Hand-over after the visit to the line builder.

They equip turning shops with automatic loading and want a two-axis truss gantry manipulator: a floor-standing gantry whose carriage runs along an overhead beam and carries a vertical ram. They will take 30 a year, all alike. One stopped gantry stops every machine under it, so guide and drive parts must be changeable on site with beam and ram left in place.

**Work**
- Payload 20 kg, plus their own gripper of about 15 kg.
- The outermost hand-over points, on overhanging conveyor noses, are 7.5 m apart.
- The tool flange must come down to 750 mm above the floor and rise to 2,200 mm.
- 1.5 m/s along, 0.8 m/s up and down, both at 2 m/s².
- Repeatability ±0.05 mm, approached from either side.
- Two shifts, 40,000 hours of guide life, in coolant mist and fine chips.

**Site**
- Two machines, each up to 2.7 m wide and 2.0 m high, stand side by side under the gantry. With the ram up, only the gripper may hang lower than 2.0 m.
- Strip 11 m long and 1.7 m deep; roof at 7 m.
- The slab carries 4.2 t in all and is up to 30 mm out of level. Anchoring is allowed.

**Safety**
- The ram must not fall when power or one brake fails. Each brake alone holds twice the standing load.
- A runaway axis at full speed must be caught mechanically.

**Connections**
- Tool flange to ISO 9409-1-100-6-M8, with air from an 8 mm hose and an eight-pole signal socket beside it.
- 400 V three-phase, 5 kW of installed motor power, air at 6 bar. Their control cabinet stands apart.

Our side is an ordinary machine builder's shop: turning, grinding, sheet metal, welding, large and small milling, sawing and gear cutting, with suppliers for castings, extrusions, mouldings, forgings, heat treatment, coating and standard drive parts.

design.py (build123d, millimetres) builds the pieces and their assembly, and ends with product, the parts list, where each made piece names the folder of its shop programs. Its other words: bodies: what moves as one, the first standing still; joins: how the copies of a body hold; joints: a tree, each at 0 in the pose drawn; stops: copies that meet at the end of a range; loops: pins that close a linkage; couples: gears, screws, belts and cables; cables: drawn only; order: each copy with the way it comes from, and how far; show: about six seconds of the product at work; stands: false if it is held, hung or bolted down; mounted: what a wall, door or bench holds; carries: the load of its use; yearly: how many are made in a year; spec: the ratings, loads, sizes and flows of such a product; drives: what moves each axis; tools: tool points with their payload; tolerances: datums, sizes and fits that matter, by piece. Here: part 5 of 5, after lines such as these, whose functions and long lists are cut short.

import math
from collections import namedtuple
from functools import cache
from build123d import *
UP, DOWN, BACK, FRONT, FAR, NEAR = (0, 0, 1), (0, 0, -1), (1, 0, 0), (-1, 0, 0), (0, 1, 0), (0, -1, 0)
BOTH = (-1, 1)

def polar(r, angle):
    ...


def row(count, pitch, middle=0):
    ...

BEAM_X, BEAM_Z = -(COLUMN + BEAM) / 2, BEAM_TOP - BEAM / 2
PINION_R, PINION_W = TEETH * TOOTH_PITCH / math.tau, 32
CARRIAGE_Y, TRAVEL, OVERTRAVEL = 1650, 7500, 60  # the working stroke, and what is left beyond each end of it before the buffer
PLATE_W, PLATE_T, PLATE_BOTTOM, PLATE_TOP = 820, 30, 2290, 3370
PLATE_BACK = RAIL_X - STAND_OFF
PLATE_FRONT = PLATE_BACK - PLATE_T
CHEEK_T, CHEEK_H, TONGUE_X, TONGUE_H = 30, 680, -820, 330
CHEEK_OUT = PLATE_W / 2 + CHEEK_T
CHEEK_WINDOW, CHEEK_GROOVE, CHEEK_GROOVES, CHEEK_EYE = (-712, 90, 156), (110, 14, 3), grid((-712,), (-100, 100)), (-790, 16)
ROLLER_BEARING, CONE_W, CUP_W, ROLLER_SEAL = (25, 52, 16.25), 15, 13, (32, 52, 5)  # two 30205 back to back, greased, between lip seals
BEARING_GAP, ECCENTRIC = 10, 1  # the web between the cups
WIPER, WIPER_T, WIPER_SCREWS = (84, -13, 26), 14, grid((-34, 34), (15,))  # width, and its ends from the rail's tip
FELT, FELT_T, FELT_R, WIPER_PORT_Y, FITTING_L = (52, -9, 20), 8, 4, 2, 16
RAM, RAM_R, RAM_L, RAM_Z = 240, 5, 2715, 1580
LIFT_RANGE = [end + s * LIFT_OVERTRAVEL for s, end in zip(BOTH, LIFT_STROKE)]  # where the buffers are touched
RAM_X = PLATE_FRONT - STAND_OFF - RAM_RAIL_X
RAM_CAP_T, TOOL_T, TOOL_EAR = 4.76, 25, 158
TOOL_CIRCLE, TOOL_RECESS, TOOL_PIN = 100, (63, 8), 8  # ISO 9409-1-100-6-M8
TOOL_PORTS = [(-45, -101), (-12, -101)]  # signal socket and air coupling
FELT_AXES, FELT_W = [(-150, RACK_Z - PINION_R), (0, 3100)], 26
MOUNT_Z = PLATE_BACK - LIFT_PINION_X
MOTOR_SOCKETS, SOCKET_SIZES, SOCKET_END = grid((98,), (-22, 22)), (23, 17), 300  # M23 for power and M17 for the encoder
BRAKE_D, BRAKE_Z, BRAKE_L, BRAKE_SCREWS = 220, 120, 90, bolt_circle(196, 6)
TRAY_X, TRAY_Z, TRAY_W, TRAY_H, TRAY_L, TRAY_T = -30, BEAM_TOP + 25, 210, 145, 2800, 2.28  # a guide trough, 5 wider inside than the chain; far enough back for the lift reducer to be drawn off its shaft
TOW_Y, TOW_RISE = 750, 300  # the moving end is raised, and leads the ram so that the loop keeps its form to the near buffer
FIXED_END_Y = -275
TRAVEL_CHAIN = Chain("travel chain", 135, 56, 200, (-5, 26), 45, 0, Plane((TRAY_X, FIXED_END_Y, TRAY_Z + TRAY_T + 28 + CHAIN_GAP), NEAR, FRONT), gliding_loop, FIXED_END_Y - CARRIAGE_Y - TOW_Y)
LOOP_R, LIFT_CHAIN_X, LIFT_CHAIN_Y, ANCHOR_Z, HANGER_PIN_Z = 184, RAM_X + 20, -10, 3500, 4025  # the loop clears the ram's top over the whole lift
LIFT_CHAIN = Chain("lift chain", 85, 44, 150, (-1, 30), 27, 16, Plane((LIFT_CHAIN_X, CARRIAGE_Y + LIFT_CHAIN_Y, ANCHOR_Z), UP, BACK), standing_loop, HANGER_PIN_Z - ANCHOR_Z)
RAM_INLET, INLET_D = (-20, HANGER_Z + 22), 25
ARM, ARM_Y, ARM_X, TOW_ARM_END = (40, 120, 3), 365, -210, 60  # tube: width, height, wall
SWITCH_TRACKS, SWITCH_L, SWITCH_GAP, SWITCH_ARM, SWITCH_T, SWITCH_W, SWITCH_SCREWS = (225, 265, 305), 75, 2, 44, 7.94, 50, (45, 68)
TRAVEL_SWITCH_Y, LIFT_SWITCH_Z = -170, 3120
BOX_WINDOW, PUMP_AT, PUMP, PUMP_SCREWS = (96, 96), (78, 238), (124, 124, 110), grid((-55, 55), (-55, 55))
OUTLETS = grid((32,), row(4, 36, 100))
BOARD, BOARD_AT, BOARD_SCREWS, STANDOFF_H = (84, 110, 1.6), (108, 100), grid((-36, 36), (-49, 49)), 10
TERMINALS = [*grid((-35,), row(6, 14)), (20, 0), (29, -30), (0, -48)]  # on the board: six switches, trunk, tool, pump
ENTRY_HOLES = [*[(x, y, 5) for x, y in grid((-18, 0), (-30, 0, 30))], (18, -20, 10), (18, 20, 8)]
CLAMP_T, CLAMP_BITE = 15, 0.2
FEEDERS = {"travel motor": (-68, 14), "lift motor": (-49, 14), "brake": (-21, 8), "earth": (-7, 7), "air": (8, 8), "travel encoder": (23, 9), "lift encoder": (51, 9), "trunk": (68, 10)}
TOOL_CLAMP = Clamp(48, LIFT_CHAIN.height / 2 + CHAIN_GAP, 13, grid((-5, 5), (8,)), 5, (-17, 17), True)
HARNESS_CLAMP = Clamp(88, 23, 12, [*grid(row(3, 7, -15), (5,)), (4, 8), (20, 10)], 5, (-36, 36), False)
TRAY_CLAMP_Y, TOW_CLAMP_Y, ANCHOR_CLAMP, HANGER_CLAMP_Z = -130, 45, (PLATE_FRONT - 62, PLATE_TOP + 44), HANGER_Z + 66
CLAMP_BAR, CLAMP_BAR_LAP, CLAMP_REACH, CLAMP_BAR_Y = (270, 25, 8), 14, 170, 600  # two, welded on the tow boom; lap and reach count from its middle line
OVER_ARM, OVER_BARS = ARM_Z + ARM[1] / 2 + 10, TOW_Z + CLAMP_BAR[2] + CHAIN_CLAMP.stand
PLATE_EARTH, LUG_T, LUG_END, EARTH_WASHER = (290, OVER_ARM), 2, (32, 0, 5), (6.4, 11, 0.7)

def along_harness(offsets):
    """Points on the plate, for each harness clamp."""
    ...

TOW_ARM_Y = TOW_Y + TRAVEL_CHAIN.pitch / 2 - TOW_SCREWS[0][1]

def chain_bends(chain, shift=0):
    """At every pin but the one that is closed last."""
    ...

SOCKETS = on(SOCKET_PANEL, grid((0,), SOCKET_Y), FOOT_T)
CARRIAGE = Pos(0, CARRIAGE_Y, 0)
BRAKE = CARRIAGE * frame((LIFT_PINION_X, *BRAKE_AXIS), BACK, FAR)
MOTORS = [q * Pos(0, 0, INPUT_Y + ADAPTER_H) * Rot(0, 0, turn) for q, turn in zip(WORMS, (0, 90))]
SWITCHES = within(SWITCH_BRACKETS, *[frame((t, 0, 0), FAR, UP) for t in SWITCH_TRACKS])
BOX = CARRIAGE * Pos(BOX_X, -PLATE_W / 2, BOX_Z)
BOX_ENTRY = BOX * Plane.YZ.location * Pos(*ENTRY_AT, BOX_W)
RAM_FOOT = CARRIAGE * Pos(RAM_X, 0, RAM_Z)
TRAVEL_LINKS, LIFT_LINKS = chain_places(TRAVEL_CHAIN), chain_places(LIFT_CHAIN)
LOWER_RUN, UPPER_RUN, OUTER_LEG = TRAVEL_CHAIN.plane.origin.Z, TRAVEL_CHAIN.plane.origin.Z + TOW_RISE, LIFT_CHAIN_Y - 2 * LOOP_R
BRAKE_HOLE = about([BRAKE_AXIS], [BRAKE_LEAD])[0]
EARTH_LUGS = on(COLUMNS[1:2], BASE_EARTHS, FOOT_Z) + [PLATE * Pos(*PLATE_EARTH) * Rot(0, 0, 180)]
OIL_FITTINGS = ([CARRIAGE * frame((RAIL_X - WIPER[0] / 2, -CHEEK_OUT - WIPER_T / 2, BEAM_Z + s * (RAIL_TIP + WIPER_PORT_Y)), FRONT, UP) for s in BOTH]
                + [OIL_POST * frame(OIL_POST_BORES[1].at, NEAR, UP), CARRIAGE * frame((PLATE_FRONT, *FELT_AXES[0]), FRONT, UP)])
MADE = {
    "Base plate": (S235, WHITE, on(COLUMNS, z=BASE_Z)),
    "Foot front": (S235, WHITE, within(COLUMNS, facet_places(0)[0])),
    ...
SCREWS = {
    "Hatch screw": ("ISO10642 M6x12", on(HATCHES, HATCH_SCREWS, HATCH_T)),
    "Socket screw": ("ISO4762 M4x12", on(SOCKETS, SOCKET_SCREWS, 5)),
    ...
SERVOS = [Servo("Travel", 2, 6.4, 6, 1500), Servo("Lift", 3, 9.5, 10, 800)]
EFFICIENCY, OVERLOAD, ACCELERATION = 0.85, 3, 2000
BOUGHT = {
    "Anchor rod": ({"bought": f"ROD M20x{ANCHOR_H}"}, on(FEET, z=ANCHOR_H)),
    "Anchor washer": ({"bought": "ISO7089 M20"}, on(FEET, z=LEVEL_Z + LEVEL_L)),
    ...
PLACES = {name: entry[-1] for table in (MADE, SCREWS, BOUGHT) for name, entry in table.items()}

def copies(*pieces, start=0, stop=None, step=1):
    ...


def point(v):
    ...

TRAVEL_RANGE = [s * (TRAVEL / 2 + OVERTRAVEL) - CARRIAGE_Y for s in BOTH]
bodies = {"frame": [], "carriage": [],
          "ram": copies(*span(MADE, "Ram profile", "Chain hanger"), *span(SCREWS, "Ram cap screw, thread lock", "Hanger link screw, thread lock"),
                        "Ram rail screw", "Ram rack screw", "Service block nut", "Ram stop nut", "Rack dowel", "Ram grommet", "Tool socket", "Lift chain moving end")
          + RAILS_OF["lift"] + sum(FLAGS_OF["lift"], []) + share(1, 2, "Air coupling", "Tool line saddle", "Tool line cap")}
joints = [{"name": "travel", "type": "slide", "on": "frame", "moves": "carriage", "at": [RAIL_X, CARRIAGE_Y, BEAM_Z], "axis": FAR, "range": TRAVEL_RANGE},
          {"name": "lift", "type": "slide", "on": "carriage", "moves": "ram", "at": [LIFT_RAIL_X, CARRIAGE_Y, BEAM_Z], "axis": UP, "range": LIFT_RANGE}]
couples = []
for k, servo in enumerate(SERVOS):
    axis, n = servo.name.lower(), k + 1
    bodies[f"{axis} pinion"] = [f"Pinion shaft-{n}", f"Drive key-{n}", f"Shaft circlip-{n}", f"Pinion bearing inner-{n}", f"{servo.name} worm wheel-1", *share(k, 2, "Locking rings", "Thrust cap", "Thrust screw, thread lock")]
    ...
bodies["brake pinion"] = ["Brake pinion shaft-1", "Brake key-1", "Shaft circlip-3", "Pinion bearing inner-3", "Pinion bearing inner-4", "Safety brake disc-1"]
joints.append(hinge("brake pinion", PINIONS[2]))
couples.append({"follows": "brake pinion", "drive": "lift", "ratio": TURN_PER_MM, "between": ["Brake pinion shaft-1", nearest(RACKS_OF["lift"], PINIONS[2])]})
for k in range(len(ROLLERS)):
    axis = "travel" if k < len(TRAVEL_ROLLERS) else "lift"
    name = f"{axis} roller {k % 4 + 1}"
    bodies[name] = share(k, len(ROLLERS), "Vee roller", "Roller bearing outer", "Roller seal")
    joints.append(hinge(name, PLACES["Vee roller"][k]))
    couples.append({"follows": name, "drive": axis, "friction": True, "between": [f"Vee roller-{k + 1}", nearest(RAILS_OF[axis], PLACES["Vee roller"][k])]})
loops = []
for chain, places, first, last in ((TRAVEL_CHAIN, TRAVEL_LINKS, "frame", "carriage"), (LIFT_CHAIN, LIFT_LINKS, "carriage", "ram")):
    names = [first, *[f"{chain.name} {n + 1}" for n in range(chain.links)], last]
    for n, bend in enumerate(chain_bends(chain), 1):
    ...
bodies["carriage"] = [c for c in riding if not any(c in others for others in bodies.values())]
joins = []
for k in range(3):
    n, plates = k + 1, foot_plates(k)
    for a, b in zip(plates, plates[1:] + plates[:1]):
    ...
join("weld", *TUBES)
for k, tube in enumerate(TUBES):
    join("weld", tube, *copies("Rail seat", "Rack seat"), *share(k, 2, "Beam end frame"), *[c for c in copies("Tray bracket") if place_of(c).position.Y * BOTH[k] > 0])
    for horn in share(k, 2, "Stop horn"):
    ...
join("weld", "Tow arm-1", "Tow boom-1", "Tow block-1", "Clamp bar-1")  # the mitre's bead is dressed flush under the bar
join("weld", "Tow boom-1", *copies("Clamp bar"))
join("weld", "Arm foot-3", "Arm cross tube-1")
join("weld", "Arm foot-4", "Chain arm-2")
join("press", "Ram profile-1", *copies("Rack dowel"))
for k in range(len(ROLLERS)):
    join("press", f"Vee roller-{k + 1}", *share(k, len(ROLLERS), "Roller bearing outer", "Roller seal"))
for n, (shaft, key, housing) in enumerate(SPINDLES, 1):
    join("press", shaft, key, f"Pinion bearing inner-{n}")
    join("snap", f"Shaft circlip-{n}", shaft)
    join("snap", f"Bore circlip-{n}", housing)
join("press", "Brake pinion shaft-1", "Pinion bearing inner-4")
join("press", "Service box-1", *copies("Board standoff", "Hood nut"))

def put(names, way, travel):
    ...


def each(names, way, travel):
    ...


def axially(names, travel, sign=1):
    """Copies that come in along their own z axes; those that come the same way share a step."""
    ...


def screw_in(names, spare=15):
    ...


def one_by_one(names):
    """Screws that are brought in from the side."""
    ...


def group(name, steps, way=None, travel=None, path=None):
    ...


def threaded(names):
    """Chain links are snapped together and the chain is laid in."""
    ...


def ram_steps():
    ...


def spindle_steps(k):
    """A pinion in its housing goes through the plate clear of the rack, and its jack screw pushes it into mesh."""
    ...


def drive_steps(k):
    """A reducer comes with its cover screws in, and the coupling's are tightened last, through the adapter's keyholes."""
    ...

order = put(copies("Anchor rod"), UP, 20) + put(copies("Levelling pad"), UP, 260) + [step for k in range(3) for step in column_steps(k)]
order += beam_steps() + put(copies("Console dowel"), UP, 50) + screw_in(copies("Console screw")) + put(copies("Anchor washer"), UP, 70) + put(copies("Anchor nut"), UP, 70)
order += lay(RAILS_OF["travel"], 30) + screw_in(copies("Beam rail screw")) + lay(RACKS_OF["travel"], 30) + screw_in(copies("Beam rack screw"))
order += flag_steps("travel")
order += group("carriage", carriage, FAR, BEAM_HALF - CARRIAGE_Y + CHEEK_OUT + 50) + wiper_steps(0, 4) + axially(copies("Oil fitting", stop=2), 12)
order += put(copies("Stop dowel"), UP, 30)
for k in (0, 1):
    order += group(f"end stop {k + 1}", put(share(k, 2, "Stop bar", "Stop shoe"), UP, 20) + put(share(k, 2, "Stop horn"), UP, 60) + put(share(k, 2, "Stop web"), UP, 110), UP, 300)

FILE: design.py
order += screw_in(copies("Stop screw")) + axially(copies("Post stud"), 25) + axially(copies("Buffer post"), 25) + axially(copies("End buffer"), 40)
order += axially(copies("Beam end cap"), 20) + screw_in(copies("End cap screw"))
order += ram_steps() + put("Tool plate-1", DOWN, 30) + screw_in(copies("Tool plate screw")) + axially(copies("Tool socket", "Air coupling"), 20)
order += drive_steps(0) + drive_steps(1) + spindle_steps(2) + screw_in(copies("Brake housing screw")) + put("Dome ring-1", BACK, 90) + screw_in(copies("Ring screw"))
order += put(copies("Safety brake", "Safety brake disc"), BACK, 60) + screw_in(copies("Brake screw")) + put("Brake dome-1", BACK, 140) + screw_in(copies("Dome screw, thread lock"))
order += each(copies("Chain tray", "Feed tray"), BACK, 300) + screw_in(copies("Tray screw")) + put(copies("Glide bar"), UP, 160) + screw_in(copies("Glide screw"))
order += each(["Tray grommet-1", "Feeder saddle-1", "Feeder cap-1"], UP, 160) + screw_in(copies("Tray saddle screw"))
order += put("Travel chain fixed end-1", UP, 160) + screw_in(copies("Fixed end screw"))
order += group("chain arm", put("Tow boom-1", UP, 20) + each(["Chain arm-2", "Arm foot-2"], FRONT, 60) + put("Arm foot-4", NEAR, 20) + put("Tow arm-1", BACK, 60)
               + each(copies("Tow block", "Clamp bar") + copies("Feeder saddle", "Feeder cap", start=1), UP, 20)
               + screw_in(copies("Tow saddle screw")) + screw_in(copies("Boom saddle screw")), path=[[5, 0, 5], [0, 0, 950]])
order += group("brace", put("Arm cross tube-1", UP, 20) + each(["Chain arm-1", "Arm foot-1"], FRONT, 60) + put("Arm foot-3", FAR, 20), path=[[3, -5, 5], [0, 0, 950]])
order += one_by_one(copies("Arm screw")) + screw_in(copies("Brace screw")) + axially(copies("Brace nut"), 20)
order += threaded(copies("Travel chain link") + ["Travel chain moving end-1"]) + screw_in(copies("Tow screw"))
order += group("chain anchor", put("Chain anchor-1", UP, 20) + put("Lift chain fixed end-1", NEAR, 20) + screw_in(copies("Anchor link screw"))
               + each(["Tool line saddle-1", "Tool line cap-1"], NEAR, 20) + screw_in(copies("Anchor saddle screw")), UP, 950) + screw_in(copies("Anchor screw, thread lock"))
order += put("Chain hanger-1", NEAR, 30) + screw_in(copies("Hanger screw, thread lock")) + threaded(copies("Lift chain link") + ["Lift chain moving end-1"]) + screw_in(copies("Hanger link screw, thread lock"))
order += each(["Tool line saddle-2", "Tool line cap-2"], FAR, 60) + screw_in(copies("Hanger saddle screw")) + axially(copies("Ram grommet", "Earth lug"), 20) + axially(copies("Earth toothed washer"), 20) + screw_in(copies("Earth screw"))
order += axially(copies("Power socket", "Signal socket"), 40) + screw_in(copies("Socket screw")) + axially(copies("Hatch cover"), 20) + screw_in(copies("Hatch screw"))


# ---------------------------------------------------------------- cables
def run(body, radius, *corners):
    """A cable's way along straight stretches, with a bend at each corner."""
    corners = [Vector(c) for c in corners]
    ways = [(b - a).normalized() for a, b in zip(corners, corners[1:])]
    through = [(corners[0], ways[0])]
    for c, a, b in zip(corners[1:], ways, ways[1:]):
        back = radius * math.tan(math.radians(a.get_angle(b)) / 2)
        through += [(c - a * back, a), (c + b * back, b)]
    return [[body, [round(q, 1) for q in at], point(way)] for at, way in [*through, (corners[-1], ways[-1])]]


def spot(place, *at):
    return (place * Pos(*at)).position


def aboard(x, y, z):
    return spot(CARRIAGE, x, y, z)


def in_chain(chain, places, x):
    """Through the middle of every link, in the lane at x."""
    lane = (x - chain.plane.origin.X) * chain.plane.z_dir.X
    return [[f"{chain.name} {n}", [round(q, 1) for q in spot(place, chain.pitch / 2, 0, lane)], point(place.x_axis.direction)] for n, place in enumerate(places[1:-1], 1)]


OVER_PLATE, HARNESS_X = PLATE_TOP + 35, PLATE_FRONT - HARNESS_CLAMP.stand
HARNESS_LANES = along_harness([lane for lane, _ in HARNESS_CLAMP.lanes])
NEAR_LANES, FAR_LANES, SWITCH_LANES = [[y for y, _ in HARNESS_LANES[k]] for k in (0, 1, 3)]
BOOM_LANES = {name: ARM_X - CLAMP_REACH - lane for name, (lane, _) in FEEDERS.items()}
TOOL_LANES, ANCHOR_LANES = [[middle + lane for lane, _ in TOOL_CLAMP.lanes] for middle in (RAM_X + RAM_INLET[0], ANCHOR_CLAMP[1])]


def cable(d, finish, through):
    return {"d": d, "finish": finish, "through": through}


def behind(inlet, across=0, depth=22):
    return spot(inlet, across, 0, -depth), spot(inlet, across, 0, -depth - 70)


def lug_lead(k, length):
    return spot(EARTH_LUGS[k], *LUG_END), spot(EARTH_LUGS[k], length, *LUG_END[1:])


def feeder(name, finish, start, leave, *corners, beyond=()):
    """From the foot up the middle column, through the travel chain, and back through the tow boom's clamps as far as y = leave. Those that pass the chain arm lie on it."""
    lane, d = FEEDERS[name]
    x, turn, back = TRAY_X + lane, TOW_ARM_Y + CLAMP_REACH + lane, BOOM_LANES[name]
    home = [(leave, OVER_BARS)] if leave > ARM_Y else [(CLAMP_BAR_Y - 25, OVER_BARS), (CLAMP_BAR_Y - 95, OVER_ARM), (leave, OVER_ARM)]
    boom = [aboard(ARM_X + CLAMP_T, turn, OVER_BARS), aboard(back, turn, OVER_BARS), *[aboard(back, y, z) for y, z in home]]
    return cable(d, finish, run("frame", 3.5 * d, *start, (x, 0, start[1].Z + 250), (x, 0, LOWER_RUN), (x, FIXED_END_Y + 50, LOWER_RUN)) + in_chain(TRAVEL_CHAIN, TRAVEL_LINKS, x)
                 + run("carriage", 3.5 * d, aboard(x, TOW_Y + 50, UPPER_RUN), aboard(x, turn, UPPER_RUN), *boom, *corners) + list(beyond))


def to_motor(k, socket):
    plug = spot(MOTORS[k], *MOTOR_SOCKETS[socket], SOCKET_END - 55)
    if k:
        return plug.Y - CARRIAGE_Y + 40, plug - Vector(0, 0, 160), plug
    side = PLATE_W / 2 + 25 + 25 * socket
    return side, aboard(PLATE_FRONT - 40, side, OVER_BARS), (plug.X, plug.Y, OVER_BARS), plug


def into_box(hole, z):
    """From the plate's face at height z through a hole of the grommet to the board's terminals."""
    x, y, _ = ENTRY_HOLES[hole]
    outside, terminal = spot(BOX_ENTRY, x, y, 45), spot(PLACES["Junction board"][0], *TERMINALS[hole], BOARD[2])
    return (aboard(PLATE_FRONT - 14, -215, z), (PLATE_FRONT - 35, outside.Y, outside.Z), (terminal.X + 45, outside.Y, outside.Z), (terminal.X, terminal.Y + 35, terminal.Z), terminal)


def behind_ram(lane, hole):
    """Through the upright clamp and on into the box."""
    y, z = HARNESS_LANES[-1][lane]
    return aboard(HARNESS_X, y - CLAMP_T, z), *into_box(hole, z)


def to_tool(x, port):
    """On through the lift chain and down inside the ram."""
    end = spot(RAM_FOOT, *TOOL_PORTS[port], 12 - TOOL_T)
    inside = TOOL_PORTS[port][1] + 6
    return in_chain(LIFT_CHAIN, LIFT_LINKS, x) + run("ram", 25, aboard(x, OUTER_LEG, HANGER_PIN_Z - 40), aboard(x, OUTER_LEG, RAM_INLET[1]), aboard(x, inside, RAM_INLET[1]), aboard(x, inside, RAM_INLET[1] - 200), end + Vector(0, 0, 150), end)


def to_anchor(k):
    return aboard(TOOL_LANES[k], LIFT_CHAIN_Y, ANCHOR_LANES[k]), aboard(TOOL_LANES[k], LIFT_CHAIN_Y, ANCHOR_Z - 40)


def switch_lead(k):
    lane = 7 * (k % 3)
    tail, bend = spot(SWITCHES[k], 0, 0, SWITCH_L - SWITCH_ARM), spot(SWITCHES[k], 0, 0, SWITCH_L - SWITCH_ARM + 22 + lane)
    if k < 3:
        y, z = NEAR_LANES[k], 3004 - lane
        way = [aboard(PLATE_BACK + 60, y, bend.Z), aboard(PLATE_BACK + 60, y, PLATE_TOP + 12), aboard(HARNESS_X, y, PLATE_TOP + 12), aboard(HARNESS_X, y, z)]
        return run("carriage", 16, tail, bend, aboard(PLATE_BACK + 130, TRAVEL_SWITCH_Y, bend.Z), *way, *into_box(k, z)[1:])
    y, (upright, z) = SWITCH_LANES[k - 3], HARNESS_LANES[-1][k - 3]
    way = [aboard(HARNESS_X, y, bend.Z), aboard(HARNESS_X, y, z + 60), aboard(PLATE_FRONT - 14, y, z), aboard(PLATE_FRONT - 14, upright + 60, z), aboard(HARNESS_X, upright + CLAMP_T, z)]
    return run("carriage", 16, tail, bend, *way, *behind_ram(k - 3, k))


OIL_Y = -CHEEK_OUT - WIPER_T / 2
OIL_Z = row(4, 36, BEAM_Z - 36)  # the upper two lines go in at the cheek's window


def oil_line(k, fitting, *corners):
    """From an elbow on the box along the tongue to a fitting."""
    elbow = PLACES["Oil elbow"][k]
    start = spot(elbow, 30, 0, 14)
    return cable(4, "white plastic", run("carriage", 13, start, spot(elbow, 50, 0, 14), aboard(TONGUE_X - 15, OIL_Y, start.Z), aboard(CHEEK_WINDOW[0] - 30, OIL_Y, OIL_Z[k]), *corners,
                                         spot(fitting, 0, 0, FITTING_L + 25), spot(fitting, 0, 0, FITTING_L)))


TOOL_Y, BRAKE_Y, TRUNK_Y = NEAR_LANES[3], *FAR_LANES[3:]

# The cabinet stands apart. Its stop circuit (buttons, light curtain, door locks, two safety relays) takes the torque off both drives and drops all three brakes.
# Rails, each with its breaker in the cabinet: 3 x 400 V, 16 A, to the two servo drives; 24 V, 8 A, for the brakes; 24 V, 2 A, for the junction board; air at 6 bar.
#   travel motor, 4.5 A (13.5 A peak), and its brake, 1 A: travel drive and its brake output; 4 x 2.5 + 2 x 1 mm2, power socket
#   lift motor, 6.5 A (19.5 A peak), and its brake, 1 A: lift drive with braking resistor, and its brake output; 4 x 2.5 + 2 x 1 mm2, power socket
#   safety brake, 3.6 A: safety relay; 2 x 1.5 mm2, power socket
#   two encoders, 5 V: the drives' feedback inputs; a shielded cable each, signal socket
#   six switches, oil pump and tool signals: PLC inputs and outputs by way of the junction board; 14 x 0.5 mm2, signal socket
#   protective earth: 10 mm2 from the power socket to the middle foot, and from there to the carriage plate; each motor has its own core too
cables = [
    feeder("travel motor", "black rubber", behind(SOCKETS[0], 40), *to_motor(0, 0)),
    feeder("lift motor", "black rubber", behind(SOCKETS[0], 14), *to_motor(1, 0)),
    feeder("travel encoder", "black rubber", behind(SOCKETS[1], 30), *to_motor(0, 1)),
    feeder("lift encoder", "black rubber", behind(SOCKETS[1]), *to_motor(1, 1)),
    feeder("brake", "black rubber", behind(SOCKETS[0], -14), ARM_Y, aboard(BOOM_LANES["brake"], 305, OVER_BARS), aboard(-520, 305, OVER_BARS),
           aboard(-575, BRAKE_Y, OVER_PLATE + 14), aboard(HARNESS_X, BRAKE_Y, OVER_PLATE + 14), aboard(HARNESS_X, BRAKE_Y, 2700),
           aboard(PLATE_FRONT - 33, *BRAKE_HOLE), aboard(PLATE_BACK + 70, *BRAKE_HOLE), spot(BRAKE, *polar(BRAKE_D / 2 - 1.5, 55), MOUNT_Z + 76)),
    feeder("trunk", "grey rubber", behind(SOCKETS[1], -30), 285, aboard(-515, 285, OVER_ARM), aboard(-550, TRUNK_Y, OVER_PLATE), aboard(HARNESS_X, TRUNK_Y, OVER_PLATE),
           aboard(HARNESS_X, TRUNK_Y, HARNESS_LANES[-1][4][1]), *behind_ram(4, 6)),
    feeder("air", "blue plastic", behind(PLACES["Air coupling"][0], 0, 12), 240, aboard(-485, 240, OVER_ARM), aboard(-520, LIFT_CHAIN_Y, ANCHOR_LANES[1]), *to_anchor(1), beyond=to_tool(TOOL_LANES[1], 1)),
    feeder("earth", "green plastic", lug_lead(0, 90), PLATE_EARTH[0] - 82, *lug_lead(2, 82)[::-1]),
    cable(7, "green plastic", run("frame", 25, *behind(SOCKETS[0], -44), *lug_lead(1, 90)[::-1])),
    cable(8, "black rubber", run("carriage", 25, *into_box(7, 3020)[::-1], aboard(PLATE_FRONT - 14, TOOL_Y, 3020), aboard(HARNESS_X, TOOL_Y, 3100), aboard(HARNESS_X, TOOL_Y, 3285), aboard(HARNESS_X, LIFT_CHAIN_Y, 3350),
                                 aboard(HARNESS_X, LIFT_CHAIN_Y, ANCHOR_LANES[0]), *to_anchor(0)) + to_tool(TOOL_LANES[0], 0)),
    *[cable(5, "black rubber", switch_lead(k)) for k in range(6)],
    cable(4, "black rubber", run("carriage", 12, spot(PLACES["Junction board"][0], *TERMINALS[8], BOARD[2]), spot(PLACES["Junction board"][0], *TERMINALS[8], 25), spot(BOX, BOARD_AT[0] + TERMINALS[8][0], STANDOFF_H + 25, PUMP_AT[1] - PUMP[1] / 2))),
    *[cable(4, "white plastic", run("carriage", 12, spot(BOX, x, 14, z), spot(BOX, x, 42 - 5 * k, z), spot(BOX, x, 42 - 5 * k, PUMP_AT[1] - PUMP[1] / 2))) for k, (x, z) in enumerate(OUTLETS)],
    *[oil_line(k, OIL_FITTINGS[k], aboard(PLATE_BACK + 15, OIL_Y, BEAM_Z + s * 170)) for k, s in enumerate(BOTH)],
    oil_line(2, OIL_FITTINGS[3], aboard(CHEEK_WINDOW[0] + 20, -390, OIL_Z[2])),
    oil_line(3, OIL_FITTINGS[2], aboard(CHEEK_WINDOW[0] + 20, -390, OIL_Z[3]), aboard(PLATE_FRONT - 50, -100, FELT_AXES[1][1])),
]


def time_to(gone, distance, speed):
    """Seconds into a move that speeds up, runs and slows down."""
    ramp = min(distance / 2, speed ** 2 / (2 * ACCELERATION))
    top = math.sqrt(2 * ACCELERATION * ramp)
    rising, falling = [math.sqrt(2 * min(s, ramp) / ACCELERATION) for s in (gone, distance - gone)]
    return rising + (min(max(gone, ramp), distance - ramp) - ramp) / top + top / ACCELERATION - falling


def stroke(servo, chain, sign, start, end, stride):
    distance = abs(end - start)
    count = math.ceil(distance / stride)
    drawn, before, steps = chain_bends(chain), chain_bends(chain, sign * start), []
    for k in range(1, count + 1):
        at = start + (end - start) * k / count
        bends = chain_bends(chain, sign * at)
        links = {f"{chain.name} {n}": round(b - d, 3) for n, (a, b, d) in enumerate(zip(before, bends, drawn), 1) if abs(b - a) > 1e-4}
        time = time_to(distance * k / count, distance, servo.speed) - time_to(distance * (k - 1) / count, distance, servo.speed)
        steps.append({"move": {servo.name.lower(): round(at, 2), **links}, "seconds": round(time + 0.0005, 3), "steady": True})
        before = bends
    return steps


def lift(start, end):
    return stroke(SERVOS[1], LIFT_CHAIN, 1, start, end, 15)


show = lift(0, -450) + lift(-450, 200) + stroke(SERVOS[0], TRAVEL_CHAIN, -1, 0, -TRAVEL / 2 - CARRIAGE_Y, 25) + lift(200, -650)

# A runaway at full speed with payload, gripper and the turning parts: travel, 700 J and about 27 kN into one buffer; lift, 215 J into two, about 4.4 kN each.
# Both drives speed up at 2 m/s2: travel asks 1,400 N for 0.75 s and lift 3,000 N for 0.4 s, within their peaks; the lift holds 2,000 N, within its rating.
product = {
    "name": "Two-axis truss gantry manipulator",
    "yearly": 30,
    "pieces": {**{name: {"folder": name.lower().replace(" ", "_"), "material": material, "finish": finish} for name, (material, finish, _) in MADE.items()},
               **{name: {"bought": size} for name, (size, _) in SCREWS.items()},
               **{name: what for name, (what, _) in BOUGHT.items()}},
    "drives": [{"joint": s.name.lower(), "by": [f"{s.name} motor stator-1", f"{s.name} motor rotor-1"], "speed": s.speed, "brake": True,
                "rated": round(1000 * s.torque * s.ratio * EFFICIENCY / PINION_R), "peak": round(1000 * OVERLOAD * s.torque * s.ratio * EFFICIENCY / PINION_R)} for s in SERVOS],
    "tools": [{"on": "Tool plate-1", "at": [RAM_X, CARRIAGE_Y, RAM_Z - TOOL_T], "payload_kg": 20}],
    "spec": {"grams": 3500000, "volts": 400, "watts": 5000, "mates": [["Tool plate-1", f"PCD {TOOL_CIRCLE}"]]},
    "carries": [{"on": ["Tool plate-1"], "newtons": 350}],  # payload and gripper
    "stands": False,
    "mounted": copies("Anchor rod", "Levelling pad"),
    "stops": [{"joint": "travel", "at": TRAVEL_RANGE[0], "between": ["Near cheek-1", "End buffer-1"]}, {"joint": "travel", "at": TRAVEL_RANGE[1], "between": ["Far cheek-1", "End buffer-2"]},
              {"joint": "lift", "at": LIFT_RANGE[0], "between": ["Ram stop-1", "Ram buffer plunger-1"]}, {"joint": "lift", "at": LIFT_RANGE[1], "between": ["Tool plate-1", "Ram buffer plunger-3"]}],
    "tolerances": {"Vee roller": {"general": "ISO 2768-mK", "features": [{"at": [0, 0, s * (BEARING_GAP + CUP_W) / 2], "size": [-0.005, 0.005], "ra": 0.4} for s in BOTH]},
                   "together": [["Head plate", "Console pad"], ["Ram profile", "Ram rack"]]},
    "joints": joints,
    "couples": couples,
    "loops": loops,
    "bodies": bodies,
    "joins": joins,
    "order": order,
    "cables": cables,
    "show": show,
}
